**Background**

A therapy centre teaches young wheelchair users to drive. Many will need a powered chair later but own only a manual one, fitted to their body. The centre wants a motorised platform that carries the child in their own chair and is steered by a joystick. It lends the platforms to schools, so staff without technical training must be able to load and stop them.

**Goals**

- Carry an unaltered manual wheelchair with its rider, 75 kg together, and hold it securely. The chair has 24 inch wheels, measures 600 mm across the tyres at the floor and 650 mm over the hand rims, and has a 405 mm wheelbase.
- Reach at least 0.5 m/s on level floors, with a top speed that staff can turn down. Drive on slopes up to 3°.
- Put the joystick in front of the rider, with its top adjustable from 650 to 900 mm above the surface the chair stands on.
- Give the attendant a stop control that works from behind the platform. A break in its connection must also stop it.
- Stand still on a 3° slope with the power off, yet allow pushing by hand on the level with no more than 100 N.
- Run for an hour of lessons on one charge.

**Constraints**

- Five platforms a year, at a making cost of at most €6,000 each, tooling included.
- At most 1,250 mm long and 950 mm wide in driving position, and 35 kg without the chair.
- The centre's ramp reaches surfaces up to 170 mm high.
- At least 15 mm clear of the floor.
- Children lean on things: the joystick's mounting must bear 150 N in any direction.
- Dry indoor use, with dust and wiping down with a damp cloth.
- Schools must be able to exchange the battery, and the centre any electrical unit, without soldering.

# The design

**What 75 kg asks of two wheels**

I allow 28 kg for the platform, so 103 kg rolls. With a rolling coefficient of 0.03, a 3° slope and 0.5 m/s² of acceleration, the thrust is 103 × (9.81 × 0.082 + 0.5) = 135 N. On 100 mm wheels that is 3.4 N m each.

The other hard case is a child leaning on the joystick. At 331 mm from the pole, 150 N twists it with 50 N m. With the pole fully extended and the arm level, the same push bends the pole by 121 N m where it leaves its foot.

**A low deck on four wheels**

| Choice | Taken | Rejected, and why |
|---|---|---|
| Wheels | Two driven at the rear, two castors in front | Driven wheels at mid-length with four castors: on a stiff deck a dip unloads the driven pair, so they need suspension |
| Frame | 21 mm plywood deck | Welded frame: needs a jig and still needs a floor |
| Energy | 18 V, 4 Ah slide-on tool battery, 0.65 kg | Two lead-acid batteries: several kilograms, and awkward for a school to exchange |
| Joystick support | Pole on the deck | Clamp on the chair: every chair needs its own fitting |

The deck measures 1,100 × 800 mm. Its side strips stand 760 mm apart, which leaves room round 600 mm of tyres, and its front is open to the ramp. Carrying 750 N at the middle of its 824 mm wheelbase, it bends with 750 × 824/4 ÷ 58,800 = 2.6 MPa. Two aluminium angles stiffen it crosswise. Four rings take cam-buckle straps, so the chair needs no fitting.

**Keeping the child's weight out of the gearboxes**

With the centre of mass near the deck's middle, the rear axle line carries 1,010 × 447/824 = 548 N; I use 560 N. A wheel on the gearbox shaft would put its share, 280 N on average, and every knock on the gearbox bearings. Instead each wheel runs between two pillow blocks 72 mm apart. The 12 mm axle sees about 280 × 72/4 = 5 N m, or 30 MPa before the keyway's notch effect; even four times that stays under the 250 MPa or so that C45 bears in rotating bending.

Plywood moves, so the motor bracket and both bearing pedestals of a side sit in pockets of one 10 mm aluminium plate. An Oldham coupling takes up to 1 mm of remaining offset. A steel channel under motors and couplings takes the knocks and passes them to the brackets.

| Axis | Needed | Available |
|---|---|---|
| Each driven wheel | 3.4 N m | 6.5 N m rated, 9 N m peak |
| Holding on 3°, power off | 53 N | 520 N from two 0.5 N m brakes through 26:1; tyre grip limits it first, to about 270 N at a friction of 0.5 |
| Pole height | 150 N plus the arm's weight | 400 N, estimated |
| Pole swing | 50 N m | 70 N m, estimated |
| Arm tilt, force parting the teeth | 1.9 kN | 2.7 kN from the lever, estimated |

**A pole that slides but does not twist**

Three tubes, 25 × 1.2, 22 × 1.8 and 18 × 2 mm, telescope by hand. Collets hold the height without steps. Friction alone cannot hold the twist: 400 N at 11 mm radius gives 4.4 N m against 50. So a steel key in each stage takes the twist, and its closed keyway is also the upper stop.

At the foot the 25 mm tube sees 121 N m ÷ 510 mm³ = 238 MPa. That calls for 7075-T6; 6061 would be close to yield. The arm's tilt is held by 20 radial teeth, in steps of 18°, since a plain friction face would need a far harder pull on the lever.

**Five a year: no moulds**

The cost aim rules out injection moulds and favours catalogue castors, wheels, bearings and gear motors.

| Pieces | Material | Process and what it asks |
|---|---|---|
| Deck, strips | Film-faced plywood | Routed or sawn; blind holes stay short of the top |
| Stiffeners | 6063-T6 angle | Sawn and drilled |
| Motor brackets, guard | S235 | Laser-cut and bent; constant thickness, inside radii |
| Foot plate | C45 | Laser-cut, 10 mm |
| Drive plates, pedestals, pole foot, case clamp | 6061-T6 | Milled, the drive plates from laser-cut blanks; rounded pocket corners |
| Pole head, knuckle | 7075-T6 | Milled; turned and milled |
| Tubes | 7075-T6 | Drawn tube, sawn, slots milled |
| Lock sleeves, nuts | 7075-T6, 6061-T6 | Turned; sleeve fingers milled |
| Axles, peg | C45 | Turned |
| Control box, dock, joystick case and lid, hand piece | PA12 | Sintered from powder; bosses and seats cost no tool |
| Box lid | 5052-H32 | Laser-cut |

**Stopping without trusting the software**

Each motor has a spring-applied brake that only current or its hand lever opens. The attendant's hand piece has a mushroom button with two normally closed contacts on separate cores. Either contact, or a cut lead, drops the supply relay and closes the brakes. Each joystick axis has two opposed tracks; if they disagree, a comparator shuts off the bridges without the controller.

The controller's program, still to be written, must limit each motor to 9 A, 18 A together, under a 20 A fuse beside the battery terminals. With both release levers latched out, relays disconnect the motors and the platform can be pushed.

All leads meet the closed control box in sealed M12 plugs. A free joystick lead would snag, so two self-adhesive hook-and-loop ties hold it to the pole. Staff open them to change the height, and a loop on the deck pays out as the pole rises. Between pole and loop the lead lies along the side strip, 30 mm beside the tyre. Clips under the deck take the pull.

**Built face down, serviced by unplugging**

Strips, stiffeners and deck bolts go in first. With the deck face down, castors, drive plates and brackets drop over the bolts. The control box arrives closed and is screwed on. Then each wheel set, built on the bench, is lowered into its coupling. Once the leads are plugged in, the guard follows, then the pole from the foot upward, with each of the lead's ties stuck to its tube on the way. Sleeves are pinned by screws, never glued, so both pole stages come apart again. The battery slides out sideways.

**Check against the brief**

| Target | Verdict |
|---|---|
| 75 kg, unaltered chair | Met by calculation: with the chair 42 mm left of the middle, about 300 N on a 120 kg wheel and 260 N on a 100 kg castor, deck 2.6 MPa against plywood's 15 or more; the straps' hold is to be tested |
| 0.5 m/s, adjustable | Speed met: 110 rpm gives 0.58 m/s; turning it down by the control box's knob needs the controller's program, to be tested |
| 3° slope | Met: 3.4 of 6.5 N m |
| Joystick top 650–900 mm | Met: 590 to 994 mm above the deck, in front of the seat and 47 mm left of its middle; on a high seat the rider's legs set the lower limit |
| Attendant's stop, cut lead | Provided in the circuit; to be tested |
| Holding on 3° | Met by calculation with 0.5 N m brakes, a torque the order states: 270 N of tyre grip against 53 N |
| Pushing with 100 N | To be tested; estimate 70 N |
| One hour | To be tested: 72 Wh ÷ about 45 W = 1.6 h |
| €6,000, five a year | Not costed; served by the plywood deck, catalogue drive parts and mould-free plastics; suppliers' quotes must settle it before release |
| 1,250 × 950 mm | Met: 1,100 mm long, 1,110 with a castor swung forward; 842 mm wide over the clamp screw, about 880 with the joystick lead's bow and a castor swung outward |
| 35 kg | To be weighed; estimate 28 kg |
| Surface 170 mm, clearance 15 mm | Met: 149 and 20 mm |
| 150 N at the joystick's mounting | Missed: the arm's joint starts to gape at about 110 N fore or aft, and the pole has no margin; to be tested once both are stronger |
| Dust, damp cloth | Sealed bearings and connectors, gasketed box; to be tested |
| Exchange without soldering | Met for whole units: slide-on battery, other units exchanged with their plugged leads |

The pole is the weak spot. At the full 150 N I expect the lower end of a key window to reach yield, so there is no margin, and a push on the knob itself has a longer lever. A push fore or aft also pries at the arm's joint: the lever's 2.7 kN at 13.5 mm resist 36 N m, not 50, before it gapes. The pole must not be used as a handle. Before release it must get stronger tubes, and the arm's joint wider toothed faces, so that both bear 150 N at the joystick with a margin. Still to be worked out are the tubes' sizes, with their collets, guides and keys, and a head and knuckle that carry the wider faces clear of the upper lock nut: 50 N m ÷ 2.7 kN asks for 37 mm across before any margin.

Small wheels are the price of a low deck. A 15 mm sill asks 280 N × 35.7 mm = 10 N m of each rear wheel from rest, more than the 9 N m peak. The centre must still say which sills its schools have; 15 mm ones need small ramps, since at a friction of 0.5 stronger gear motors would only spin the tyres. For loading, the arm tilts up by its hand lever; swinging it aside takes a hex key. Whether untrained staff manage loading and stopping is to be tried with them. Without a holder the hand piece would end up on the floor, so a strap loop, clamped under its cable gland, hangs it from the chair's push handle. The joystick lead's bow between arm and pole stays free for the tilt and can still snag, and a chair rolled on hard against the left strip can pinch the lead there. It still needs a cover rail along the strip and a guide at the bow that lets the arm tilt; the model has neither. The model still has the weaker tubes and the narrower toothed faces.

design.py (build123d, millimetres) builds the pieces and their assembly, and ends with product, the parts list, where each made piece names the folder of its shop programs. Its other words: bodies: what moves as one, the first standing still; joins: how the copies of a body hold; joints: a tree, each at 0 in the pose drawn; stops: copies that meet at the end of a range; couples: gears, screws, belts and cables; followers: pushed along until they touch; rolls: how it runs on the floor; cables: drawn only; order: each copy with the way it comes from, and how far; show: about six seconds of the product at work; along: threaded on before the wire is fixed; bends: pressed aside as the other moves; carries: the load of its use; yearly: how many are made in a year; spec: the ratings, loads, sizes and flows of such a product; drives: what moves each axis; tools: tool points with their payload. Part 1 of 5:

FILE: design.py
"""Joystick-driven carrier platform for a child's manual wheelchair.

The rider faces -y and has +x on the left. Two gear motors drive the rear wheels; two braked castors carry the front.
"""

import math
from functools import cache

from build123d import *


RIGHT, LEFT = SIDES = (-1, 1)
UP, DOWN = (0, 0, 1), (0, 0, -1)
ON = (Align.CENTER, Align.CENTER, Align.MIN)
BELOW = (Align.CENTER, Align.CENTER, Align.MAX)
LEAD_IN = 0.5
DRILL_POINT = 118
CLEAR = {3: 3.4, 4: 4.5, 5: 5.5, 6: 6.6}
PITCH = {3: 0.5, 4: 0.7, 5: 0.8, 6: 1}

# Deck
DECK_L, DECK_W, DECK_T = 1100, 800, 21
UNDER = 128  # underside over the floor: the castors' height
TOP = UNDER + DECK_T
STRIP_W, STRIP_H, STRIP_NOSE = 20, 18, 10  # the front ends lean back by STRIP_NOSE degrees
STRIP_SCREW_PITCH, SIDE_STRIP_SCREWS, REAR_STRIP_SCREWS = 200, 6, 4
CORNER_PLATE, CORNER_PLATE_T, CORNER_PLATE_R, CORNER_PLATE_X, CORNER_PLATE_Y = 18, 3, 1.5, 369, -538
PILOT = {3: 2.1, 4: 2.8}  # for wood screws
PILOT_DEEP = 15
BOLT_HOLE, BOLT_HEAD_H, BOLT_NECK, BOLT_NECK_H = 6.5, 3.5, 6, 4  # DIN 603 M6
LOCK_NUT_H = 7.3  # DIN 6927 M6
NECK_POCKET, NECK_POCKET_R, NECK_POCKET_H = 6.6, 1, 4.5
CABLE_HOLE, CABLE_HOLE_X, CABLE_HOLE_Y, CABLE_HOLE_BREAK = 16, 11, 520, 1  # the moulded M12 plugs pass through
STIFFENER_L, STIFFENER_LEG, STIFFENER_T, STIFFENER_YS = 700, 30, 3, (-170, 20)
STIFFENER_SCREW_PITCH, STIFFENER_SCREWS, STIFFENER_SCREW_Y = 160, 5, 17

# Castors
CASTOR_X, CASTOR_Y, CASTOR_HOLES_X, CASTOR_HOLES_Y = 327, -447, 36, 80
CASTOR_PLATE_W, CASTOR_PLATE_L, CASTOR_T, CASTOR_RACE, CASTOR_RACE_H = 60, 100, 2.5, 56, 16
CASTOR_D, CASTOR_W, CASTOR_RIM, CASTOR_HUB, CASTOR_TRAIL, CASTOR_AXLE = 100, 30, 78, 36, 35, 8
PEDAL_X, PEDAL_Z, PEDAL_PIN, PEDAL_LIFT = -80, -30, 5, 25

# Driven axle: distances from the deck's middle line
AXLE_Y, WHEEL_D, WHEEL_W, WHEEL_X = 377, 100, 32, 309
AXLE_Z = WHEEL_D / 2
OUTER_BEARING_X, INNER_BEARING_X, BRACKET_BOLT_X, BRACKET_BOLTS = 345, 273, 154, 40
BEARING_BORE, BEARING_H, BEARING_BOLTS, BEARING_L, BEARING_FOOT_W, BEARING_FOOT_T = 12, 19, 56, 71, 16, 6  # pillow block KP001
BEARING_SHORT, BEARING_LONG, BEARING_RING, BEARING_SEAT, BEARING_COLLAR, BEARING_GRUB_Z, BEARING_EYE_W = 4, 10.5, 17, 28, 20, 7.5, 10  # its inner ring is 14.5 wide
DRIVE_PLATE_T, DRIVE_PLATE_RIM, DRIVE_PLATE_R = 10, 5, 4
SEAT_DEEP, SEAT_R, MILLED_PLAY, BOUGHT_PLAY = 2, 3, 0.1, 0.4  # pockets that locate the drive's parts, and their play round milled and round bent or cast ones
SEAT_DROP = DRIVE_PLATE_T - SEAT_DEEP
PEDESTAL_L, PEDESTAL_W, PEDESTAL_R = 100, 22, 4
PEDESTAL_SCREWS, PEDESTAL_SCREW_SEAT, PEDESTAL_COUNTERBORE = 86, 43, 10
PEDESTAL_H = UNDER - SEAT_DROP - AXLE_Z - BEARING_H + SEAT_DEEP
AXLE_D, AXLE_X, AXLE_SHORT = 11.98, 236, 1  # the axle ends inside the outer bearing, so that the end screw clamps the stack
AXLE_L = OUTER_BEARING_X + BEARING_LONG - AXLE_SHORT - AXLE_X
AXLE_THREAD, AXLE_THREAD_L, END_WASHER_T = 6, 16, 3
HUB_X, HUB_L, HUB_D, HUB_FLANGE, HUB_FLANGE_T, HUB_BOSS, HUB_PCD = 292, 33, 23.95, 48, 10, 1, 36
SHOULDER_FROM, SHOULDER_TO = INNER_BEARING_X + BEARING_SHORT - AXLE_X, HUB_X - AXLE_X
SPACER_L, SPACER_BORE, SPACER_BREAK = OUTER_BEARING_X - BEARING_SHORT - HUB_X - HUB_L, 12.2, 0.3
KEY_W, KEY_L, KEY_IN_SHAFT, KEY_IN_HUB = 4, 20, 2.5, 1.8  # DIN 6885 A
AXLE_KEYS, MOTOR_KEY_Z = (11.5, SHOULDER_TO + HUB_L / 2), 19  # middles of the keys of coupling and hub, and of the gearbox
WHEEL_RIM, WHEEL_DISH, WHEEL_WEB, WHEEL_BORE = 80, 62, 10, 24
WEB_X = HUB_X + HUB_BOSS + HUB_FLANGE_T
COUPLING_X, COUPLING_D, COUPLING_HUB, COUPLING_GAP = 202, 40, 17, 16
TENON_W, TENON_H, COUPLING_FLOAT = 10, 6.5, 0.5

# Gear motor
MOTOR_X, GEAR_D, GEAR_L, CAN_D, CAN_L, RATIO = 190, 56, 50, 52, 85, 26
MOTOR_PILOT, MOTOR_PILOT_H, MOTOR_PCD, MOTOR_SHAFT, MOTOR_SHAFT_L, ROTOR_SHAFT = 32, 4, 44, 12, 32, 6
BRAKE_D, BRAKE_L, BRAKE_DISC, BRAKE_PLATE, BRAKE_PCD, ENCODER_L = 46, 25, 4, 2.5, 40, 12
BRAKE_Z, BRAKE_GAP = -GEAR_L - CAN_L, 0.3
YOKE_Z, YOKE_R, YOKE_Y, YOKE_T, YOKE_W, YOKE_PIN, TIE_ROD_Y, TIE_ROD_D = -16, 24, 3, 2, 10, 4, 5, 2.5  # hand release of the brake
RELEASE_L, RELEASE_T, RELEASE_GRIP_L, RELEASE_GRIP_W, RELEASE_GRIP_T, RELEASE_SWING = 165, 3, 35, 16, 8, 15
MOTOR_LEAD_Z, ENCODER_LEAD_Z = BRAKE_Z + 15, BRAKE_Z - BRAKE_L - ENCODER_L / 2
BRACKET_T, BRACKET_W, BRACKET_R, BRACKET_FOOT, BRACKET_CORNER, BRACKET_BORE = 4, 60, 5, 52, 6, 32.3
WING_H, WING_L, WING_CORNER = 24, 32, 3  # the bracket's two wings reach down from the motor's axis and carry the guard
WING_Y = BRACKET_W / 2 + BRACKET_R + BRACKET_T

# Guard under motors and couplings, with z from the floor
GUARD_L, GUARD_T, GUARD_R, GUARD_Z, GUARD_FRONT, GUARD_REAR, GUARD_CORNER, GUARD_PLAY = 510, 2, 2, 20, 50, 24, 6, 0.05
GUARD_Y = WING_Y + GUARD_PLAY
GUARD_SCREW_X, GUARD_SCREW_Z, GUARD_SLOT = 168, 36, 8.5
GUARD_WINDOW_X, GUARD_WINDOW_L, GUARD_WINDOW_W, GUARD_WINDOW_R = MOTOR_X - GEAR_L / 2, 58, 20, 3  # under the gearboxes

# Lashing rings and straps
LASH_X, LASH_L, LASH_W, LASH_T, LASH_BOLTS = OUTER_BEARING_X, 86, 28, 2, BEARING_BOLTS
LASH_FRONT_Y = CASTOR_Y + CASTOR_HOLES_Y / 2 + LASH_BOLTS / 2
RING_D, RING_WIRE, SADDLE_R, SADDLE_W = 44, 6, 4.8, 16
RING_LEAN = {LASH_FRONT_Y: -22, AXLE_Y: 22}  # each ring leans toward the chair
STRAP_W, STRAP_T, STRAP_GATHERED = 25, 1.2, 13
STRAP_BEND = {RIGHT: (-286, 304, 270), LEFT: (282, 345, 182)}  # the rear straps pass over the hand rim and round the tyre
BUCKLE_L, BUCKLE_W, BUCKLE_H, BUCKLE_AT = 40, 32, 12, 68

# Battery, 18 V slide-on pack
PACK_X, PACK_Y, PACK_L, PACK_W, PACK_TOP, PACK_BOTTOM = -385, 122, 117, 77, 19.3, 68
RAIL_NECK, RAIL_W, RAIL_L, RAIL_PLAY, RAIL_LIP = 44, 54, 100, 0.3, 4
FUNNEL_L, FUNNEL_SIDE, FUNNEL_LIP, FUNNEL_ROOF, FUNNEL_ROOF_L = 20, 4, 3, 2, 7  # the dock's mouth leads the pack in
LATCH_W, LATCH_X, LATCH_L, LATCH_CATCH, LATCH_TRAVEL = 28, 14, 8, 3, 4
PACK_BASE_W, PACK_BASE_H = 54, 17
DOCK_X, DOCK_L, DOCK_T, DOCK_SINK = 4, 172, 6, 1
DOCK_SCREWS = [(x, y) for x in (35, 85) for y in (-12, 12)]
TERMINAL_L, TERMINAL_W, TERMINAL_H, TERMINAL_SCREW_X, TERMINAL_SCREW_Y, BLADE_L, BLADE_PITCH = 32, 40, 12, 125, 13, 14, 12
FUSE_X, FUSE_Y, HOLDER_L, HOLDER_W, HOLDER_H, HOLDER_EARS, HOLDER_EAR_W, HOLDER_EAR_T = 156, -6, 26, 12, 14, 20, 9, 4
HOLDER_SCREWS = [(FUSE_X, FUSE_Y + s * HOLDER_EARS / 2) for s in SIDES]
FUSE_L, FUSE_W, FUSE_H, FUSE_BLADE, FUSE_BLADE_T, FUSE_BLADE_L, FUSE_PITCH = 19.1, 5.1, 12, 5.2, 0.65, 6.5, 9.3  # blade fuse to ISO 8820-3, type C
FUSE_CAP_WALL, FUSE_CAP_GRIP, FUSE_CAP_PLAY = 1.5, 4, 0.5
BATTERY_LEAD_D, BATTERY_CORE_D = 6, 2.6
LEAD_CLIPS = [(-135, PACK_Y, 90), (0, 255, 0)]  # x, y, turn
CLIP_D, STOP_CLIP_D, CLIP_T, CLIP_W, CLIP_SCREW, CLIP_END = 5.6, 4.2, 1.2, 10, 11, 16  # each clip squeezes its lead
CLIP_H = 2 * CLIP_T + 0.2
REAR_CLIP_XS = (75, 115)  # two on each lead behind the control box

# Control box, in its own axes with z down from the deck
BOX_Y, BOX_L, BOX_W, BOX_H, BOX_WALL, BOX_BASE, BOX_R, LID_T, LID_HOLE = 458, 260, 100, 64, 3, 3, 6, 2, 4
LUG_L, LUG_W, LUG_T, LUG_HOLE, LUG_Y = 20, 16, 4, 12, 36
BOX_SCREWS = [(s * (BOX_L / 2 + LUG_HOLE), y) for s in SIDES for y in (-LUG_Y, LUG_Y)]
LID_SCREW_X, LID_SCREW_Y = BOX_L / 2 - BOX_R, BOX_W / 2 - BOX_R
LID_SCREWS = [(x, y) for x in (-LID_SCREW_X, -LID_SCREW_X / 2, LID_SCREW_X / 2, LID_SCREW_X) for y in (-LID_SCREW_Y, LID_SCREW_Y)]
RIM_W, RIM_T, LID_POST_D, LID_STOP_D, LID_STOP_H = 6, 3, 10, 6, 1.4
GASKET_T, GASKET_W, GASKET_HOLE = 2, 12, 6.4  # the lid lands on its stops with the foam squeezed by 30%
BOSS_D, BOSS_H, TAP_PILOT = 7, 7.5, {2.2: 1.7, 2.9: 2.3, 3.5: 2.8}
BOARD_T, BOARD_W, BOARD_R, BOARD_Y, BOARD_HOLE, BOARD_INSET = 1.6, 66, 2, 4, 3.2, 4
CONTROL_L, DRIVER_L, DRIVER_X = 110, 58, 88
BOARD_Z = BOX_BASE + BOSS_H
PORT_Z, PORT_PITCH, PORT_THREAD, PORT_THREAD_PITCH, PORT_HOLE = 48, 26, 16, 1.5, 16.2  # M12 panel sockets to IEC 61076-2, fitted from inside
PORT_THREAD_L, PORT_FLANGE, PORT_FLANGE_T, PORT_TAIL, PORT_NUT, PORT_NUT_H = 10, 20, 3, 16, 19, 3
M12, M12_PITCH, M12_IN, M12_PLUG_D, M12_PLUG_L = 12, 1, 8, 15, 45
M12_INSERT, M12_PIN, M12_PIN_L, M12_PIN_CIRCLE, M12_PLAY = 8.2, 1.5, 7, 5, 0.2  # the battery's connector: pins on the box, shrouded contacts on the live lead
PORT_MOUTH = PORT_THREAD_L - BOX_WALL
SWITCH_X, SWITCH_HOLE, LAMP_D, LAMP_HOLE, LAMP_L = 36, 23, 8, 8.2, 18
POT_X, POT_D, POT_L, POT_BUSH, POT_BUSH_L, POT_HOLE, POT_SHAFT, POT_SHAFT_L, POT_FLAT, POT_TURN = -36, 16.5, 8.5, 7, 7, 7.3, 6, 20, 1.5, 135
SPEED_KNOB_D, SPEED_KNOB_H, SPEED_KNOB_Z, TICKS, TICK_L, TICK_W, TICK_DEEP, PANEL_PITCH, PANEL_NUT_H = 20, 16, 6, 7, 3, 1, 0.6, 0.75, 2
SOCKET_SIZE = {"Battery plug": (15.6, 8.2, 17), "Power plug": (10.2, 5.2, 15), "Logic plug": (22, 4.5, 8),
               "Eight-way plug": (22.4, 5.8, 10), "Seven-way plug": (19.9, 5.8, 10), "Six-way plug": (17.4, 5.8, 10), "Four-way plug": (12.4, 5.8, 10)}
POWER_PINS = {"Battery plug": (7.2, 4.5), "Power plug": (5, 1.8)}  # pitch and hole of XT60 and XT30
CONTROL_SOCKETS = {"battery": ("Battery plug", 0, -26.5, 0), "left power": ("Power plug", -41, -20, 90), "right power": ("Power plug", -32, -20, 90),
                   "left logic": ("Logic plug", -50, 10, 90), "right logic": ("Logic plug", 50, 10, 90),
                   "stick": ("Seven-way plug", -34, 27, 0), "panel": ("Six-way plug", 36, 29.5, 0), "stop": ("Four-way plug", 46, -14, 0)}
DRIVER_SOCKETS = {"power": ("Power plug", -25, 5.75, 90), "motor": ("Power plug", -5, -29, 0), "logic": ("Logic plug", 0, 29, 0), "brake": ("Eight-way plug", 25, 12, 90)}

# Pole
POLE_X, POLE_Y = 418, -246
FOOT_HALF, FOOT_FRONT, FOOT_REAR, FOOT_R, FOOT_LIP, FOOT_LIP_T, FOOT_LIP_PLAY = POLE_X - DECK_W / 2, 28, 22, 3, 19, 9, 1
FOOT_H, FOOT_BOSS, FOOT_BOSS_H, FOOT_BORE, FOOT_SLIT = DECK_T + STRIP_H + FOOT_LIP_PLAY + FOOT_LIP_T, 33, 21, 25.05, 2
FOOT_CLAMP_Y, FOOT_CLAMP_Z, FOOT_THREAD_L = -20.5, 32, 12
SWING_SCREW, SWING_SCREW_L, SWING_SCREW_Z, SWING_SCREW_TIP, NOTCH_H, NOTCH_PAST = 4, 6, 5, 11.4, 8, 3  # a screw in a notch of the lower tube ends the pole's swing
FOOT_SCREWS = [(-11.5, 15.5), (11.5, 15.5), (-11.5, -21.5)]
PLATE_T, PLATE_L, PLATE_W, PLATE_R, PLATE_RIM = 10, 112, 80, 4, 2
PLATE_SCREWS = [(x, y) for x in (-100, -40) for y in (-28, 28)]
INSERT_D, INSERT_L, INSERT_PILOT = 12, 13, 9.5
LOWER_TUBE, MIDDLE_TUBE, UPPER_TUBE, ARM_TUBE = (25, 1.2, 320), (22, 1.8, 420), (18, 2, 250), (22, 1.5, 321)  # across, wall, length
LOWER_TOP, MIDDLE_TOP, UPPER_TOP = UNDER + LOWER_TUBE[2], 693, 840
LOWER_RISE, UPPER_RISE = 105, 45  # fully raised, each tube stays three diameters inside the next
POLE_KEY_W, POLE_KEY_L, POLE_KEY_DROP, POLE_KEYWAY_W, POLE_KEYWAY_DEEP, POLE_KEY_FLOAT = 3, 25, 15.5, 3.05, 1.1, 0.15  # DIN 6885 A, its middle below the outer tube's end
LOWER_LOCK, UPPER_LOCK = (LOWER_TUBE[0], MIDDLE_TUBE[0], 30), (MIDDLE_TUBE[0], UPPER_TUBE[0], 27)  # outer tube, inner tube, thread
LOCK_PITCH, LOCK_LOOSE, BOND, SLIDE_PLAY = 1.5, 180, 0.1, 0.15
SLEEVE_SOCKET, SLEEVE_BAND = 29, 1.5
SLEEVE_PLAY, SLEEVE_COLLAR, SLEEVE_THREAD_L, SLEEVE_GUIDE, FINGERS, FINGER_L, FINGER_T, FINGER_GAP = 0.1, 12, 5.5, 4, 8, 14.5, 1.6, 4
SLEEVE_SCREW, SLEEVE_SCREW_L, SLEEVE_SCREW_DROP, SLEEVE_SCREW_TURN, DOG_D, DOG_L, DOG_HOLE = 3, 4, 8.5, 90, 2, 1, 2.1  # two ISO 4028 screws pin each sleeve to its tube
DOG_HOLES = [(SLEEVE_SCREW_DROP, SLEEVE_SCREW_TURN)]
CONE_L, CONE_TIP, FINGER_PLAY = 4.5, 1, 0.08
COLLET_TOP = SLEEVE_GUIDE + FINGER_L
NUT_L, NUT_DROP, NUT_BELLY, NUT_RIM, NUT_LIP_PLAY = 36, 14, 2.5, 1.8, 0.4
NUT_SKIRT, NUT_SKIRT_PLAY, NUT_THREAD_L, NUT_RELIEF = 10, 0.8, 11, 4  # the skirt covers the sleeve's screws and keeps them in
GUIDE_L, GUIDE_SPIGOT, GUIDE_VENT = 15, 25, 8
PEG_SPIGOT, PEG_FLANGE, PEG_FLANGE_T, PEG_D, PEG_H = 30, 23, 3, 15.95, 22
HEAD_D, HEAD_H, HEAD_R, HEAD_FLAT, HEAD_BORE, HEAD_BORE_L, PIVOT_H = 30, 29, 5, 10, 16, 22.5, 14
HEAD_GROOVES, HEAD_GROOVE_W, HEAD_GROOVE_DEEP = (10, 15, 20), 1.5, 1  # they leave ribs on its back
HEAD_PIN_Z, HEAD_PIN_L = 5, 30  # an ISO 8752 spring pin through head and peg
PEG_PINS, PEG_PIN_L = [(6, 90), (11, 0), (16, 90)], 18  # three more through upper tube and peg, so far below the tube's end and turned so far from the keys
SPRING_PIN_D = 4  # nominal diameter: that of the drilled hole
SPRING_PIN_WALL = 0.8  # wall thickness
SPRING_PIN_CHAMFER = 0.75  # length of the tapered ends
SPRING_PIN_SLOT = 0.48  # slot width, fitted
HEAD_Z = UPPER_TOP + PEG_FLANGE_T
ROSETTE_D, ROSETTE_BORE, ROSETTE_TEETH, ROSETTE_H, TOOTH_TIP, TOOTH_ANGLE = 27, 14, 20, 2, 0.8, 60  # heights to and over the teeth's middle plane
TOOTH_FLANK = math.tan(math.radians(TOOTH_ANGLE / 2))
TOOTH_SLOPE = math.tan(math.asin(math.tan(math.pi / 2 / ROSETTE_TEETH) / TOOTH_FLANK))  # of a groove's root
KNUCKLE_BALL, KNUCKLE_T, KNUCKLE_FLAT_L, KNUCKLE_NECK_L, KNUCKLE_SPIGOT, KNUCKLE_BORE = 32, 14, 22, 26, 25, 6.4
LEVER_STUD, LEVER_L, LEVER_LOOSE, WASHER_T = 32, 45, 720, 1.6
ARM_YAW, ARM_DOWN, ARM_UP, STICK_REACH = 3, -72, 180, 331
CLAMP_D, CLAMP_W, CLAMP_HALF, CLAMP_H, CLAMP_LAND, CLAMP_BORE, CLAMP_SCREW_Y, CLAMP_THREAD_L = 32, 24, 21, 17, 6, 22.1, 15, 9
CLAMP_LEVER_HUB, CLAMP_LEVER_H, CLAMP_LEVER_L = 10, 18, 40
CLAMP_BOLT_L, CLAMP_BOLT_HOLE, CLAMP_BOLT_TIP = 32, 5.1, 9.3  # the screw passes the arm's near wall and clamps on its far one

# Joystick
CASE, CASE_H, CASE_WALL, CASE_FLOOR, CASE_R, CASE_LID, CASE_SCREW = 88, 49, 2.5, 6, 2, 4, 39.5
CASE_CABLE_Z = 11
GROMMET_HOLE, GROMMET_T, GROMMET_BORE, GROMMET_D, GROMMET_FLANGE, GROMMET_RECESS = 10, 1.5, 7, 14, 2, 15  # it lies sunk in the wall
CORD_Y, CORD_GAP, CORD_WAY, CORD_SCREWS, CORD_BAR_W, CORD_BAR_T, CORD_SEAT_L, CORD_SEAT_W = -31, 4.8, 7, 16, 7, 3, 26, 9  # the cord clamp squeezes the lead from 6 to 4.8
CORD_BAR_Z = CASE_CABLE_Z + CORD_GAP / 2
STICK_PLUG_Y, STICK_PLUG_Z = -9, 33
STICK_OPENING, STICK_PCD, STICK_BASE, STICK_BASE_H, STICK_PIVOT, STICK_TILT = 40, 50, 46, 30, -10, 25
BEZEL_D, BEZEL_H, STICK_D, KNOB_D, KNOB_Z, KNOB_H = 58, 5, 5, 36, 18, 37

# Attendant's hand piece
GRIP_L, GRIP_TAIL, GRIP_NECK, GRIP_WALL, SHROUD_D, SHROUD_L = 120, 22, 32, 2.5, 52, 24
GRIP_FACETS, GRIP_FACET_FROM, GRIP_FACET_DEEP, GRIP_NECK_Z = 8, 32, 0.9, 92
SHROUD_FLOOR, SHROUD_PANEL_T, SHROUD_SCREW_SEAT, SHROUD_COUNTERBORE = 14, 2, 2, 7  # the mushroom stands clear of the rim, pressed or not
GLAND_THREAD, GLAND_PITCH, GLAND_HOLE = 12, 1.5, 12.2
GRIP_BORE, GRIP_SCREW_R, STOP_HOLE, STOP_TRAVEL, PROTECTOR_L = 31, 19.5, 16.2, 4, 45
GRIP_FLOOR, TAIL_NUT, TAIL_NUT_H, TAIL_NUT_PLAY = 3, 15, 3, 0.6
HAND_X, HAND_Y = -185, 884
HAND_LOOP_L, HAND_LOOP_H, HAND_LOOP_W, HAND_LOOP_T, HAND_LOOP_X, HAND_LOOP_TOP = 110, 8, 20, 1, -17, 88  # its tab lies between grip and gland
COIL_D, COIL_PITCH, LEAD_D = 28, 8, 4.5

STICK_LEAD_D = 6
TIE_W, TIE_T, TIE_PLAY, TIE_OFF, TIE_TURN, LOWER_TIE_Z, MIDDLE_TIE_Z = 13, 1.5, 0.5, 22, 30, 320, 632  # the lead runs TIE_OFF from the pole's axis, clear of the lock nuts
STICK_PLUG_X = -(STICK_BASE + SOCKET_SIZE["Seven-way plug"][1]) / 2
STICK_LEAD_LOOP = [(STICK_PLUG_X, -7, 23), (STICK_PLUG_X, 0, 16), (-25, 10, 14), (-19, 22, 14), (-4, 29, 14), (12, 24, 14), (20, 9, 14), (16, -6, 14), (7, -15, 14), (1.5, -22, 12)]  # 100 mm of slack behind the clamp
STICK_LEAD_CASE = [(STICK_PLUG_X, STICK_PLUG_Y, STICK_PLUG_Z), *STICK_LEAD_LOOP, *[(0, y, CASE_CABLE_Z) for y in (CORD_Y + 3, CORD_Y - 5, -CASE / 2)]]
STICK_LEAD_ARM = [(100, -352, 876), (128, -356, 854), (160, -333, 836), (205, -300, 833), (252, -262, 838), (290, -242, 856), (332, -250, 876), (374, -272, 877)]
STICK_LEAD_DROP = [(397, -298, 853), (414, -297, 806), (443, -258, 740), *[(437, -235, z) for z in (660, MIDDLE_TIE_Z, 560, 480, 400, LOWER_TIE_Z, 260)],  # tied to the pole
                   (432, -218, 218), (412, -184, 196), (388, -150, 183), (374, -108, 167), (374, -60, 156), (374, 0, 153), (374, 75, 153), (374, 150, 153), (366, 218, 153), (335, 285, 153),
                   (290, 306, 153), (230, 292, 153), (175, 240, 153), (120, 232, 153), (105, 290, 153), (138, 360, 153),  # this bight under the chair pays out as the pole is raised
                   (138, 445, 153), (95, 500, 160), (52, 516, 182), (20, 520, 180)]
COIL_HEAD = [(-15, 532, 174), (-24, 562, 170), (-10, 596, 130), (50, 606, 70), (96, 618, 30), (104, 642, 12)]
COIL_WAY = [(81, 659, 17), (18, 711, 17), (-10, 785, 17), (-8, 860, 17), (-26, 937, 17), (-81, 999, 17), (-161, 1028, 17), (-238, 1025, 17), (-284, 982, 17), (-286, 920, 17),
            (-255, 862, 17), (-186, 834, 17), (-108, 819, 17)]
COIL_TAIL = [(-78, 806, 8), (-86, 780, 2.5), (-130, 772, 2.5), (-195, 777, 2.5), (-245, 812, 14), (-268, 872, 40), (-250, 940, 10), (-207, 980, 2.5), (-143, 990, 2.5), (-100, 960, 2.5),
             (-125, 925, 2.5), (-190, 930, 2.5), (-238, 928, 4), (-256, 904, 14), (-247, 886, 8)]

# The chair that is carried, in its own axes: x from its middle, z from the deck
CHAIR_X, CHAIR_AXLE_Y, CHAIR_WHEEL_R, CHAIR_TRACK, CHAIR_HALF, CHAIR_TUBE = 42, 155, 297, 272, 200, 23
CHAIR_REAR, CHAIR_KNEE, CHAIR_FRONT, CHAIR_RAIL_Z, CHAIR_SEAT_Z, CHAIR_POST_Z = 250, -222, -302, 183, 376, 575
CHAIR_CASTOR_X, CHAIR_CASTOR_Y, CHAIR_CASTOR_D, CHAIR_SPOKES, CHAIR_SPOKE_TURN = 230, -250, 125, 24, -4
CHAIR_CAMBER, CHAIR_TYRE, CHAIR_HAND_RIM, CHAIR_BACK_X = 3, 22, 255, -16
CHAIR_HOLE, CHAIR_RAIL_HOLES, CHAIR_FRAME_HOLES, CHAIR_POST_HOLES = 6, (180, 200, 220), (225, 250, 275, 555), (600, 675, 700, 725, 750)  # for its adjustments
CHAIR_GRIP_SEAMS, CHAIR_TREADS, REFLECTOR_BUTTON_Y = (6, 34, 60, 86), (-45, 15), 34
CHAIR_CASTOR_HOLES, CHAIR_CASTOR_RIM, CHAIR_CASTOR_SPOKES, CHAIR_FORK = (-150, -175), 104, 6, 25
CHAIR_LOCK_OUT, CHAIR_LOCK_BAR, CHAIR_LOCK_BAR_Y, CHAIR_LOCK_BAR_Z, CHAIR_CLAMP_OUT, CHAIR_BARREL, CHAIR_BARREL_Y, CHAIR_BARREL_Z = 54, 88, -157, 322, 16, 34, -320, 45
CHAIR_SCREWS = [*[(CHAIR_HALF + CHAIR_LOCK_OUT, y, 353) for y in (-171, -186)], (CHAIR_HALF + CHAIR_LOCK_BAR, CHAIR_LOCK_BAR_Y, CHAIR_LOCK_BAR_Z),  # the heads on each side: wheel lock,
                *[(CHAIR_CASTOR_X + CHAIR_CLAMP_OUT, -208, z) for z in (178, 200)], (CHAIR_CASTOR_X + CHAIR_FORK, CHAIR_CASTOR_Y, CHAIR_CASTOR_D / 2), (CHAIR_HALF, CHAIR_BARREL_Y, CHAIR_BARREL_Z)]  # castor, foot rest


# ---------------------------------------------------------------- helpers

def place(origin, z_dir=UP, x_dir=None):
    return Plane(origin=origin, x_dir=x_dir, z_dir=z_dir).location


def outline(points, plane=Plane.XZ):
    """A closed sketch. A third number is the radius of the arc that ends at that point, positive clockwise."""
    with BuildSketch(plane) as sketch:
        with BuildLine():
            for a, b in zip(points, [*points[1:], points[0]]):
                RadiusArc(a[:2], b[:2], b[2]) if len(b) == 3 else Line(a[:2], b[:2])
        make_face()
    return sketch.sketch


def polar(r, degrees):
    return r * math.cos(math.radians(degrees)), r * math.sin(math.radians(degrees))


def row(pitch, count):
    return [(k - (count - 1) / 2) * pitch for k in range(count)]


def point_length(d):
    return d / 2 / math.tan(math.radians(DRILL_POINT / 2))


def drilled(d, depth):
    """The room that a drill leaves below z = 0."""
    with BuildPart() as hole:
        revolve(outline([(0, 0), (d / 2, 0), (d / 2, -depth), (0, -depth - point_length(d))]), Axis.Z)
    return hole.part


def tap_drill_depth(d, depth):
    return depth + 3 * PITCH[d]


def tapped(d, depth):
    """The room of a blind tapped hole below z = 0."""
    with BuildPart() as hole:
        add(drilled(d - PITCH[d], tap_drill_depth(d, depth)))
        Cylinder(d / 2, depth, align=BELOW)
    return hole.part


def rod(a, b, d):
    a, b = Vector(a), Vector(b)
    return Solid.make_cylinder(d / 2, (b - a).length, Plane(origin=a, z_dir=b - a))


def bent_rod(points, d, radius):
    with BuildPart() as bar:
        with BuildLine() as path:
            FilletPolyline(*points, radius=radius)
        with BuildSketch(Plane(origin=points[0], z_dir=Vector(points[1]) - Vector(points[0]))):
            Circle(d / 2)
        sweep(path=path.line)
    return bar.part


def block(x0, x1, y0, y1, z0, z1, r=0):
    solid = Solid.make_box(abs(x1 - x0), abs(y1 - y0), abs(z1 - z0), Plane((min(x0, x1), min(y0, y1), min(z0, z1))))
    return solid.fillet(r, solid.edges()) if r else solid


def hexagon(across, z, height):
    with BuildPart() as bar:
        with BuildSketch(Plane.XY.offset(z)):
            RegularPolygon(across / 2, 6, major_radius=False)
        extrude(amount=height)
    return bar.part


# ---------------------------------------------------------------- where the holes of the deck lie

SIDE_STRIP_X, REAR_STRIP_Y = (DECK_W - STRIP_W) / 2, (DECK_L - STRIP_W) / 2
STRIP_SCREWS = [(s * SIDE_STRIP_X, y) for s in SIDES for y in row(STRIP_SCREW_PITCH, SIDE_STRIP_SCREWS)] + [(x, REAR_STRIP_Y) for x in row(STRIP_SCREW_PITCH, REAR_STRIP_SCREWS)]
CORNER_SCREWS = [(s * CORNER_PLATE_X, CORNER_PLATE_Y) for s in SIDES]
CASTOR_BOLTS = [(s * (CASTOR_X + x), CASTOR_Y + y) for s in SIDES for x in row(CASTOR_HOLES_X, 2) for y in row(CASTOR_HOLES_Y, 2)]
LASH_FRONT_BOLTS = [(s * LASH_X, LASH_FRONT_Y + LASH_BOLTS / 2) for s in SIDES]
MOTOR_BOLTS = [(s * BRACKET_BOLT_X, AXLE_Y + y) for s in SIDES for y in row(BRACKET_BOLTS, 2)]
PEDESTAL_BOLTS = [(s * x, AXLE_Y + y) for s in SIDES for x in (INNER_BEARING_X, OUTER_BEARING_X) for y in row(BEARING_BOLTS, 2)]
SHORT_BOLTS = CASTOR_BOLTS + LASH_FRONT_BOLTS
DECK_BOLTS = SHORT_BOLTS + MOTOR_BOLTS + PEDESTAL_BOLTS
LASHINGS = [(s, y) for y in (LASH_FRONT_Y, AXLE_Y) for s in SIDES]
LASHED = [(s * LASH_X, y + dy) for s, y in LASHINGS for dy in row(LASH_BOLTS, 2)]
CABLE_HOLES = [(s * CABLE_HOLE_X, CABLE_HOLE_Y) for s in SIDES]
STIFFENER_PILOTS = [(x, y + STIFFENER_SCREW_Y) for y in STIFFENER_YS for x in row(STIFFENER_SCREW_PITCH, STIFFENER_SCREWS)]
DOCK_PILOTS = [(PACK_X + x, PACK_Y + y) for x, y in DOCK_SCREWS]
BOX_PILOTS = [(-x, BOX_Y + y) for x, y in BOX_SCREWS]
STICK_CLIPS, STOP_CLIPS = ([(s * x, CABLE_HOLE_Y, 90) for x in REAR_CLIP_XS] for s in (LEFT, RIGHT))
CLIP_PILOTS = [(x + polar(CLIP_SCREW, turn)[0], y + polar(CLIP_SCREW, turn)[1]) for x, y, turn in LEAD_CLIPS + STICK_CLIPS + STOP_CLIPS]
BLIND_PILOTS = STIFFENER_PILOTS + DOCK_PILOTS + BOX_PILOTS + CLIP_PILOTS
INSERTS = [(POLE_X + x, POLE_Y + y) for x, y in PLATE_SCREWS]


# ---------------------------------------------------------------- deck

def make_deck():
    with BuildPart() as deck:
        Box(DECK_W, DECK_L, DECK_T, align=ON)
        with Locations(DECK_BOLTS):
            Hole(BOLT_HOLE / 2)
        with BuildSketch(Plane.XY.offset(DECK_T)):
            with Locations(DECK_BOLTS):
                RectangleRounded(NECK_POCKET, NECK_POCKET, NECK_POCKET_R)
        extrude(amount=-NECK_POCKET_H, mode=Mode.SUBTRACT)
        with Locations([place((x, y, z), side) for x, y in CABLE_HOLES for z, side in ((DECK_T, UP), (0, DOWN))]):
            CounterSinkHole(CABLE_HOLE / 2, CABLE_HOLE / 2 + CABLE_HOLE_BREAK, counter_sink_angle=90)
        with Locations([(x, y, DECK_T) for x, y in CORNER_SCREWS]):
            add(drilled(PILOT[3], PILOT_DEEP), mode=Mode.SUBTRACT)
        with Locations([place((x, y, 0), DOWN) for x, y in STRIP_SCREWS]):
            CounterSinkHole(CLEAR[3] / 2, 3, counter_sink_angle=90)
        with Locations([place((x, y, 0), DOWN) for x, y in BLIND_PILOTS]):
            add(drilled(PILOT[4], PILOT_DEEP), mode=Mode.SUBTRACT)
        with Locations([place((x, y, 0), DOWN) for x, y in INSERTS]):
            Hole(INSERT_PILOT / 2, PILOT_DEEP)
    return deck.part


def make_side_strip():
    nose = STRIP_H * math.tan(math.radians(STRIP_NOSE))
    with BuildPart() as strip:
        extrude(outline([(-DECK_L / 2, 0), (DECK_L / 2, 0), (DECK_L / 2, STRIP_H), (nose - DECK_L / 2, STRIP_H)], Plane.YZ), STRIP_W / 2, both=True)
        with Locations([place((0, y, 0), DOWN) for y in row(STRIP_SCREW_PITCH, SIDE_STRIP_SCREWS)]):
            add(drilled(PILOT[3], PILOT_DEEP), mode=Mode.SUBTRACT)
    return strip.part


def make_rear_strip():
    with BuildPart() as strip:
        Box(DECK_W - 2 * STRIP_W, STRIP_W, STRIP_H, align=ON)
        with Locations([place((x, 0, 0), DOWN) for x in row(STRIP_SCREW_PITCH, REAR_STRIP_SCREWS)]):
            add(drilled(PILOT[3], PILOT_DEEP), mode=Mode.SUBTRACT)
    return strip.part


def make_corner_plate():
    with BuildPart() as plate:
        with BuildSketch():
            RectangleRounded(CORNER_PLATE, CORNER_PLATE, CORNER_PLATE_R)
        extrude(amount=CORNER_PLATE_T)
        with Locations((0, 0, CORNER_PLATE_T)):
            CounterSinkHole(CLEAR[3] / 2, 3, counter_sink_angle=90)
    return plate.part


def make_stiffener():
    leg, t = STIFFENER_LEG, STIFFENER_T
    with BuildPart() as angle:
        extrude(outline([(0, 0), (leg, 0), (leg, t), (t, t), (t, leg), (0, leg)], Plane.YZ), STIFFENER_L / 2, both=True)
        with Locations([(x, STIFFENER_SCREW_Y, t) for x in row(STIFFENER_SCREW_PITCH, STIFFENER_SCREWS)]):
            CounterSinkHole(CLEAR[4] / 2, 4, depth=t, counter_sink_angle=90)
    return angle.part


# ---------------------------------------------------------------- castor, bought: the wheel trails at -x

CASTOR_CROWN, CASTOR_AXLE_Z = -CASTOR_T - CASTOR_RACE_H, CASTOR_D / 2 - UNDER
CASTOR_AXLE_AT = Location((-CASTOR_TRAIL, 0, CASTOR_AXLE_Z), (90, 0, 0))
PEDAL_AT = Location((PEDAL_X, 0, PEDAL_Z), (90, 0, 0))


def make_castor_plate():
    with BuildPart() as plate:
        with BuildSketch():
            RectangleRounded(CASTOR_PLATE_W, CASTOR_PLATE_L, 8)
            with GridLocations(CASTOR_HOLES_X, CASTOR_HOLES_Y, 2, 2):
                Circle(CLEAR[6] / 2, mode=Mode.SUBTRACT)
        extrude(amount=-CASTOR_T)
        race, under = -CASTOR_T - CASTOR_RACE_H / 2, CASTOR_CROWN - CASTOR_T - 0.1
        revolve(outline([(0, -1), (21, -1), (26, race), (6, race), (6, under), (10, under), (8, under - 3), (0, under - 3)]), Axis.Z)  # upper race and king pin
    return plate.part


def make_castor_fork():
    wide, nose = CASTOR_HUB + 2 * CASTOR_T, PEDAL_X - 9
    with BuildPart() as fork:
        with BuildSketch(Plane.YZ):
            with Locations((0, CASTOR_CROWN - UNDER)):
                RectangleRounded(wide, 2 * UNDER, 6)
                RectangleRounded(CASTOR_HUB, 2 * (UNDER - CASTOR_T), 6 - CASTOR_T, mode=Mode.SUBTRACT)
        extrude(amount=CASTOR_D, both=True)
        legs = [(25, CASTOR_CROWN), (nose + 6, CASTOR_CROWN), (nose, CASTOR_CROWN - 6, -6), (nose, PEDAL_Z - 8), (-58, PEDAL_Z - 14),
                (-CASTOR_TRAIL - 11, CASTOR_AXLE_Z - 5), (-CASTOR_TRAIL + 9, CASTOR_AXLE_Z - 8, -12), (25, CASTOR_CROWN - 12)]
        extrude(outline(legs), wide, both=True, mode=Mode.INTERSECT)
        add(block(PEDAL_X + 2, -50, -11, 11, CASTOR_CROWN - 4, 0), mode=Mode.SUBTRACT)  # window for the release tab
        with Locations((0, 0, CASTOR_CROWN - 1)):
            Cone(CASTOR_RACE / 2, 26, CASTOR_RACE_H / 2 + 0.95, align=ON)  # lower race
        Cylinder(6.05, 50, mode=Mode.SUBTRACT)
        with Locations(CASTOR_AXLE_AT):
            Cylinder(CASTOR_AXLE / 2, wide + 14)
            add([hexagon(13, wide / 2, 5), hexagon(13, -wide / 2, -5)])
        with Locations(PEDAL_AT):
            Cylinder(PEDAL_PIN / 2, wide + 2)
    return fork.part


def make_castor_pedal():
    x, z = PEDAL_X, PEDAL_Z
    with BuildPart() as pedal:
        extrude(outline([(x, z + 3), (x - 12, z - 6), (x - 15, z - 26), (x - 18, z - 40), (x - 15.5, z - 40), (x - 12.5, z - 26), (x - 9.5, z - 8), (x, z - 3)]), CASTOR_HUB / 2 - 0.3, both=True)
        for s in SIDES:  # the tread comes to a blunt point
            extrude(outline([(0, z - 40), (s * CASTOR_HUB, z - 40), (s * CASTOR_HUB, z - 30)], Plane.YZ.offset(x - 20)), 10, dir=(1, 0, 0), mode=Mode.SUBTRACT)
        add(rod((x - 13.8, 4 - CASTOR_HUB / 2, z - 22), (x - 13.8, CASTOR_HUB / 2 - 4, z - 22), 3))  # pressed rib
        with Locations(PEDAL_AT):
            Cylinder(5, CASTOR_HUB - 0.6)
        extrude(outline([(x + 2, z), (x + 6, z + 17), (x + 16, z + 18), (x + 16, z + 16), (x + 8, z + 15), (x + 4.5, z)]), 9, both=True)  # release tab
        with Locations(PEDAL_AT):
            Cylinder(PEDAL_PIN / 2 + 0.1, CASTOR_HUB, mode=Mode.SUBTRACT)
    return pedal.part


def make_castor_centre():
    r, w, hub = CASTOR_RIM / 2, CASTOR_W / 2, CASTOR_HUB / 2 - 0.2
    half = [(CASTOR_AXLE / 2 + 0.1, hub), (10, hub), (12, 5), (r - 6, 5), (r - 4, w), (r, w)]
    with BuildPart() as centre:
        revolve(outline(half + [(a, -b) for a, b in half[::-1]]), Axis.Z)
    return centre.part


def make_tread(d, rim, width):
    with BuildPart() as tread:
        Cylinder(d / 2, width)
        fillet(tread.edges().filter_by(GeomType.CIRCLE), 6)
        Hole(rim / 2)
    return tread.part


# ---------------------------------------------------------------- drive: z points outward along the axle, x down

def seat(length, width):
    """The room of a locating pocket below z = 0, with its lead-in."""
    with BuildPart() as pocket:
        with BuildSketch():
            RectangleRounded(length, width, SEAT_R)
        extrude(amount=-SEAT_DEEP)
        with BuildSketch():
            RectangleRounded(length + 2 * LEAD_IN, width + 2 * LEAD_IN, SEAT_R + LEAD_IN)
        extrude(amount=-LEAD_IN, taper=45)
    return pocket.part


BEARING_XS = (INNER_BEARING_X, OUTER_BEARING_X)
DRIVE_SEATS = [(MOTOR_X + (BRACKET_T - BRACKET_FOOT) / 2, BRACKET_FOOT + BRACKET_T + BOUGHT_PLAY, BRACKET_W + BOUGHT_PLAY),
               *[(x, PEDESTAL_W + MILLED_PLAY, PEDESTAL_L + MILLED_PLAY) for x in BEARING_XS]]  # middle, length, width
DRIVE_PLATE_EDGE = [(MOTOR_X - BRACKET_FOOT - DRIVE_PLATE_RIM, BRACKET_W / 2 + DRIVE_PLATE_RIM)] + [(x, y + DRIVE_PLATE_RIM) for x, y in (
    (INNER_BEARING_X - PEDESTAL_W / 2 - DRIVE_PLATE_RIM, BRACKET_W / 2), (INNER_BEARING_X - PEDESTAL_W / 2 - DRIVE_PLATE_RIM, PEDESTAL_L / 2), (OUTER_BEARING_X + PEDESTAL_W / 2 + DRIVE_PLATE_RIM, PEDESTAL_L / 2))]
DRIVE_PLATE_CORNERS = DRIVE_PLATE_EDGE + [(x, -y) for x, y in DRIVE_PLATE_EDGE[::-1]]
DRIVE_PLATE_HOLES = [(x, y - AXLE_Y) for x, y in MOTOR_BOLTS + PEDESTAL_BOLTS if x > 0]
DRIVE_PLATE_THREADS = [(x, y) for x in BEARING_XS for y in row(PEDESTAL_SCREWS, 2)]


def make_drive_plate():
    """x from the deck's middle line, z down from its underside. The pockets hold motor bracket and pedestals in line, whatever the plywood does."""
    with BuildPart() as plate:
        with BuildSketch() as shape:
            Polygon(*DRIVE_PLATE_CORNERS[::-1], align=None)
            fillet(shape.vertices(), DRIVE_PLATE_R)
        extrude(amount=DRIVE_PLATE_T)
        for x, length, width in DRIVE_SEATS:
            with Locations((x, 0, DRIVE_PLATE_T)):
                add(seat(length, width), mode=Mode.SUBTRACT)
        with Locations(DRIVE_PLATE_HOLES):
            Hole(CLEAR[6] / 2)
        with Locations(DRIVE_PLATE_THREADS):
            Hole(5 / 2)  # M5
    return plate.part


def make_pedestal():
    with BuildPart() as pedestal:
        with BuildSketch():
            RectangleRounded(PEDESTAL_L, PEDESTAL_W, PEDESTAL_R)
        extrude(amount=PEDESTAL_H)
        with Locations((0, 0, PEDESTAL_H)):
            add(seat(BEARING_L + BOUGHT_PLAY, BEARING_FOOT_W + BOUGHT_PLAY), mode=Mode.SUBTRACT)  # locates the foot of the KP001
            with GridLocations(PEDESTAL_SCREWS, 0, 2, 1):
                CounterBoreHole(CLEAR[5] / 2, PEDESTAL_COUNTERBORE / 2, PEDESTAL_H - PEDESTAL_SCREW_SEAT)
        with GridLocations(BEARING_BOLTS, 0, 2, 1):
            Hole(CLEAR[6] / 2)
    return pedestal.part


def make_bearing_housing():
    foot = BEARING_FOOT_T - BEARING_H
    with BuildPart() as housing:
        with BuildSketch(Plane.YZ.offset(-BEARING_H)):
            RectangleRounded(BEARING_L, BEARING_FOOT_W, 5)
            with GridLocations(BEARING_BOLTS, 0, 2, 1):
                Circle(3.5, mode=Mode.SUBTRACT)
        extrude(amount=BEARING_FOOT_T)
        extrude(outline([(foot, -20), (3, -17), (3, 17), (foot, 20)], Plane.XY), BEARING_EYE_W / 2 - 1, both=True)
        Cylinder(BEARING_H - 1, BEARING_EYE_W)
        Hole(BEARING_SEAT / 2)
    return housing.part


def make_bearing_outer_ring():
    with BuildPart() as ring:
        Cylinder(BEARING_SEAT / 2, 8)
        Hole(BEARING_RING / 2 + 0.05)
    return ring.part


def make_bearing_inner_ring():
    bore, ring, collar = BEARING_BORE / 2, BEARING_RING / 2, BEARING_COLLAR / 2
    with BuildPart() as inner:
        revolve(outline([(bore, LEAD_IN - BEARING_SHORT), (bore + LEAD_IN, -BEARING_SHORT), (ring, -BEARING_SHORT), (ring, BEARING_SHORT + 0.5), (collar, BEARING_SHORT + 0.5), (collar, BEARING_LONG), (bore, BEARING_LONG)]), Axis.Z)
        add(rod((0, 0, BEARING_GRUB_Z), (collar, 0, BEARING_GRUB_Z), 4), mode=Mode.SUBTRACT)
    return inner.part


def keyway(z):
    """The room of a key that lies along the shaft at +x, with its middle at z."""
    with BuildPart() as slot:
        with BuildSketch(Plane.YZ.offset(BEARING_BORE / 2 - KEY_IN_SHAFT)):
            with Locations((0, z)):
                SlotOverall(KEY_L, KEY_W, rotation=90)
        extrude(amount=KEY_W)
    return slot.part


def make_axle():
    with BuildPart() as axle:
        Cylinder(AXLE_D / 2, AXLE_L, align=ON)  # h7 for the pillow blocks, the hub and the coupling
        chamfer(axle.edges().filter_by(GeomType.CIRCLE), LEAD_IN)
        with Locations((0, 0, SHOULDER_FROM)):
            Cylinder(BEARING_RING / 2, SHOULDER_TO - SHOULDER_FROM, align=ON)
        add([keyway(z) for z in AXLE_KEYS], mode=Mode.SUBTRACT)
        with Locations((0, 0, AXLE_L)):
            add(tapped(AXLE_THREAD, AXLE_THREAD_L), mode=Mode.SUBTRACT)
    return axle.part


def make_hub():
    with BuildPart() as hub:
        Cylinder(HUB_D / 2, HUB_L, align=ON)
        chamfer(hub.edges().group_by(Axis.Z)[-1], LEAD_IN)
        with Locations((0, 0, HUB_BOSS)):
            Cylinder(HUB_FLANGE / 2, HUB_FLANGE_T, align=ON)
        Hole(BEARING_BORE / 2)
        chamfer([e for e in hub.edges().filter_by(GeomType.CIRCLE) if e.radius < HUB_D / 3], LEAD_IN)
        add(block(0, BEARING_BORE / 2 + KEY_IN_HUB, -KEY_W / 2, KEY_W / 2, 0, HUB_L), mode=Mode.SUBTRACT)
        with PolarLocations(HUB_PCD / 2, 4, 45):
            Hole(5 / 2)  # M5
    return hub.part

def make_hub_spacer():
    with BuildPart() as spacer:
        Cylinder(BEARING_RING / 2, SPACER_L, align=ON)
        chamfer(spacer.edges().filter_by(GeomType.CIRCLE), LEAD_IN)
        Hole(SPACER_BORE / 2)
        chamfer([e for e in spacer.edges().filter_by(GeomType.CIRCLE) if e.radius < SPACER_BORE / 2 + SPACER_BREAK], SPACER_BREAK)
    return spacer.part


def make_key(width, length):
    with BuildPart() as key:
        with BuildSketch():
            SlotOverall(length, width)
        extrude(amount=width)
    return key.part


def make_wheel_centre():
    web, w = WEB_X - WHEEL_X, WHEEL_W / 2
    with BuildPart() as centre:
        revolve(outline([(WHEEL_BORE / 2, web), (WHEEL_DISH / 2, web), (WHEEL_DISH / 2 + 3, -w), (WHEEL_RIM / 2, -w), (WHEEL_RIM / 2, w),
                         (WHEEL_DISH / 2 + 3, w), (WHEEL_DISH / 2, web + WHEEL_WEB), (WHEEL_BORE / 2, web + WHEEL_WEB)]), Axis.Z)
        with PolarLocations(HUB_PCD / 2, 4, 45):
            Hole(CLEAR[5] / 2)
    return centre.part


def sector(r0, r1, a0, a1):
    return [(*polar(r0, a0), r0), polar(r1, a0), (*polar(r1, a1), -r1), polar(r0, a1)]


def make_coupling_hub():
    with BuildPart() as hub:
        Cylinder(COUPLING_D / 2, COUPLING_HUB, align=ON)
        with BuildSketch(Plane.XY.offset(COUPLING_HUB)):
            Circle(COUPLING_D / 2)
            Rectangle(2 * COUPLING_D, TENON_W, mode=Mode.INTERSECT)
        extrude(amount=TENON_H)
        Hole(MOTOR_SHAFT / 2)
        add(block(0, MOTOR_SHAFT / 2 + KEY_IN_HUB, -KEY_W / 2, KEY_W / 2, 0, COUPLING_HUB + TENON_H), mode=Mode.SUBTRACT)
        add(rod((0, 0, COUPLING_HUB / 2), (COUPLING_D / 2, 0, COUPLING_HUB / 2), 6), mode=Mode.SUBTRACT)
    return hub.part


def make_coupling_disc():
    """It slides on both tenons, and so takes up the offset between the bent bracket and the pillow blocks."""
    with BuildPart() as disc:
        with Locations((0, 0, COUPLING_FLOAT)):
            Cylinder(COUPLING_D / 2, COUPLING_GAP - 2 * COUPLING_FLOAT, align=ON)
        with Locations(Location((0, 0, 0), 90), Location((0, 0, COUPLING_GAP))):
            Box(2 * COUPLING_D, TENON_W, 2 * (TENON_H + COUPLING_FLOAT), mode=Mode.SUBTRACT)
        Hole(7)
    return disc.part


def make_motor_bracket():
    deck, t, r, half = AXLE_Z - UNDER + SEAT_DROP, BRACKET_T, BRACKET_R, BRACKET_W / 2
    with BuildPart() as wing:
        extrude(outline([(half, 0, -r), (half, t), (WING_Y, -r, r + t), (WING_Y, -WING_L), (WING_Y - t, -WING_L), (WING_Y - t, -r)], Plane.YZ), WING_H, dir=(1, 0, 0))
        fillet(wing.edges().filter_by(Axis.Y).group_by(Axis.Z)[0], WING_CORNER)
        with Locations(place((AXLE_Z - GUARD_SCREW_Z, WING_Y, GUARD_SCREW_X - MOTOR_X), (0, 1, 0))):
            Hole(5 / 2, t)  # M5
    with BuildPart() as bracket:
        extrude(outline([(WING_H, 0), (WING_H, t), (deck + t + r, t), (deck, -r, -r - t), (deck, -BRACKET_FOOT), (deck + t, -BRACKET_FOOT), (deck + t, -r), (deck + t + r, 0, r)]), half, both=True)
        fillet(bracket.edges().filter_by(Axis.X).group_by(Axis.Z)[0], BRACKET_CORNER)
        add(wing.part)
        mirror(wing.part, Plane.XZ)
        Cylinder(BRACKET_BORE / 2, t, align=ON, mode=Mode.SUBTRACT)
        with PolarLocations(MOTOR_PCD / 2, 4, 45):
            Hole(CLEAR[5] / 2)
        with Locations([place((deck + t, y, BRACKET_BOLT_X - MOTOR_X), (1, 0, 0)) for y in row(BRACKET_BOLTS, 2)]):
            Hole(CLEAR[6] / 2, t)
    return bracket.part


def make_motor_guard():
    """A channel from bracket to bracket, z from its underside. Its high front wall pushes aside what lies on the floor, and what gets under it lifts the brackets, not the motors.
    The rear axle's 560 N at its middle bend it with 60 MPa; at one end they put 13 N m on a bracket, which bears 37."""
    y, t, r = GUARD_Y, GUARD_T, GUARD_R
    with BuildPart() as guard:
        extrude(outline([(-y, GUARD_FRONT), (-y, t + r), (r - y, t, -r), (y - r, t), (y, t + r, -r), (y, GUARD_REAR), (y + t, GUARD_REAR), (y + t, t + r), (y - r, 0, t + r),
                         (r - y, 0), (-y - t, t + r, t + r), (-y - t, GUARD_FRONT)], Plane.YZ), GUARD_L / 2, both=True)
        fillet(guard.edges().filter_by(Axis.Y).filter_by_position(Axis.Z, GUARD_REAR, GUARD_FRONT), GUARD_CORNER)
        with BuildSketch():
            with GridLocations(2 * GUARD_WINDOW_X, 0, 2, 1):
                RectangleRounded(GUARD_WINDOW_L, GUARD_WINDOW_W, GUARD_WINDOW_R)
        extrude(amount=t, mode=Mode.SUBTRACT)
        with BuildSketch(Plane.XZ):
            with Locations([(s * GUARD_SCREW_X, GUARD_SCREW_Z - GUARD_Z) for s in SIDES]):
                SlotOverall(GUARD_SLOT, CLEAR[5])
        extrude(amount=y + t, both=True, mode=Mode.SUBTRACT)
    return guard.part


def make_gearbox():
    with BuildPart() as box:
        Cylinder(GEAR_D / 2, GEAR_L, align=BELOW)
        chamfer(box.edges().filter_by(GeomType.CIRCLE), LEAD_IN)
        Cylinder(MOTOR_PILOT / 2, MOTOR_PILOT_H, align=ON)
        chamfer(box.edges().group_by(Axis.Z)[-1], LEAD_IN)
        with PolarLocations(MOTOR_PCD / 2, 4, 45):
            Hole(5 / 2, 10)
        Hole(MOTOR_SHAFT / 2 + 0.05)
        with Locations((0, 0, -18)):
            Cylinder(21, GEAR_L, align=BELOW, mode=Mode.SUBTRACT)  # ring gear
    return box.part


def make_gear_output():
    with BuildPart() as output:
        with Locations((0, 0, MOTOR_SHAFT_L)):
            Cylinder(MOTOR_SHAFT / 2, MOTOR_SHAFT_L + 20, align=BELOW)
        chamfer(output.edges().group_by(Axis.Z)[-1], LEAD_IN)
        with Locations((0, 0, -18.1)):
            Cylinder(20.5, GEAR_L - 20, align=BELOW)  # both planet carriers
        with Locations((0, 0, 12 - GEAR_L)):
            Cylinder(ROTOR_SHAFT / 2 + 0.2, 12, align=BELOW, mode=Mode.SUBTRACT)
        add(keyway(MOTOR_KEY_Z), mode=Mode.SUBTRACT)
    return output.part


def make_motor_stator():
    r, bore = CAN_D / 2, ROTOR_SHAFT / 2 + 0.05
    with BuildPart() as stator:
        revolve(outline([(bore, 0), (r, 0), (r, -CAN_L), (bore, -CAN_L), (bore, 6 - CAN_L), (r - 2, 6 - CAN_L), (r - 2, -60), (19, -60),
                         (19, -12), (r - 2, -12), (r - 2, -6), (bore, -6)]), Axis.Z)  # can, end shields and magnets
        for s in SIDES:
            add(rod((0, s * (r - 1), MOTOR_LEAD_Z + GEAR_L), (0, s * (r + 3), MOTOR_LEAD_Z + GEAR_L), 12))  # brush caps
    return stator.part


def make_motor_rotor():
    r, end = ROTOR_SHAFT / 2, -CAN_L - BRAKE_L - 7
    with BuildPart() as rotor:
        revolve(outline([(0, 11), (r, 11), (r, -6.1), (6, -6.1), (14, -13), (18.5, -13), (18.5, -59), (14, -59), (9, -65), (9, -77), (r, -77), (r, end), (0, end)]), Axis.Z)
    return rotor.part


def make_brake_body():
    low = BRAKE_DISC + BRAKE_PLATE + BRAKE_GAP
    with BuildPart() as body:
        with Locations((0, 0, -low)):
            Cylinder(BRAKE_D / 2, BRAKE_L - low, align=BELOW)
        with PolarLocations(BRAKE_PCD / 2, 3, 30):
            Cylinder(2.5, low, align=BELOW)
        for s in SIDES:  # the yoke's pivots
            add([rod((0, 0, YOKE_Z), (s * (YOKE_R + YOKE_T), 0, YOKE_Z), YOKE_PIN), rod((0, 0, YOKE_Z), (s * (YOKE_R - 0.1), 0, YOKE_Z), YOKE_PIN + 2)])
        Hole(5.5)
    return body.part


YOKE_TAIL_W = 4
TIE_ROD_SLACK = TIE_ROD_Y * math.sin(math.radians(RELEASE_SWING)) - BRAKE_GAP


def make_brake_lever():
    """The arm lies along +y. Swung toward the motor it latches, and the yoke's tails draw the armature off the disc by its tie rods."""
    with BuildPart() as lever:
        with BuildSketch(Plane.XY.offset(YOKE_Z)):
            with Locations((0, YOKE_Y)):
                Circle(YOKE_R + YOKE_T)
                Circle(YOKE_R, mode=Mode.SUBTRACT)
                Rectangle(BRAKE_D * 2, BRAKE_D, align=(Align.CENTER, Align.MAX), mode=Mode.SUBTRACT)
            with GridLocations(2 * YOKE_R + YOKE_T, 0, 2, 1):
                Rectangle(YOKE_T, 2 * YOKE_Y)
            with Locations((0, YOKE_Y + YOKE_R)):
                Rectangle(RELEASE_T, RELEASE_L - YOKE_Y - YOKE_R - RELEASE_GRIP_L / 2, align=(Align.CENTER, Align.MIN))
        extrude(amount=YOKE_W / 2, both=True)
        for s in SIDES:
            add(block(s * YOKE_R, s * (YOKE_R + YOKE_T), -TIE_ROD_Y, 0, YOKE_Z, YOKE_Z + YOKE_TAIL_W))
        add(block(-RELEASE_GRIP_T / 2, RELEASE_GRIP_T / 2, RELEASE_L - RELEASE_GRIP_L, RELEASE_L, YOKE_Z - RELEASE_GRIP_W / 2, YOKE_Z + RELEASE_GRIP_W / 2, 3))
        add(rod((-BRAKE_D, 0, YOKE_Z), (BRAKE_D, 0, YOKE_Z), YOKE_PIN + 0.1), mode=Mode.SUBTRACT)
    return lever.part
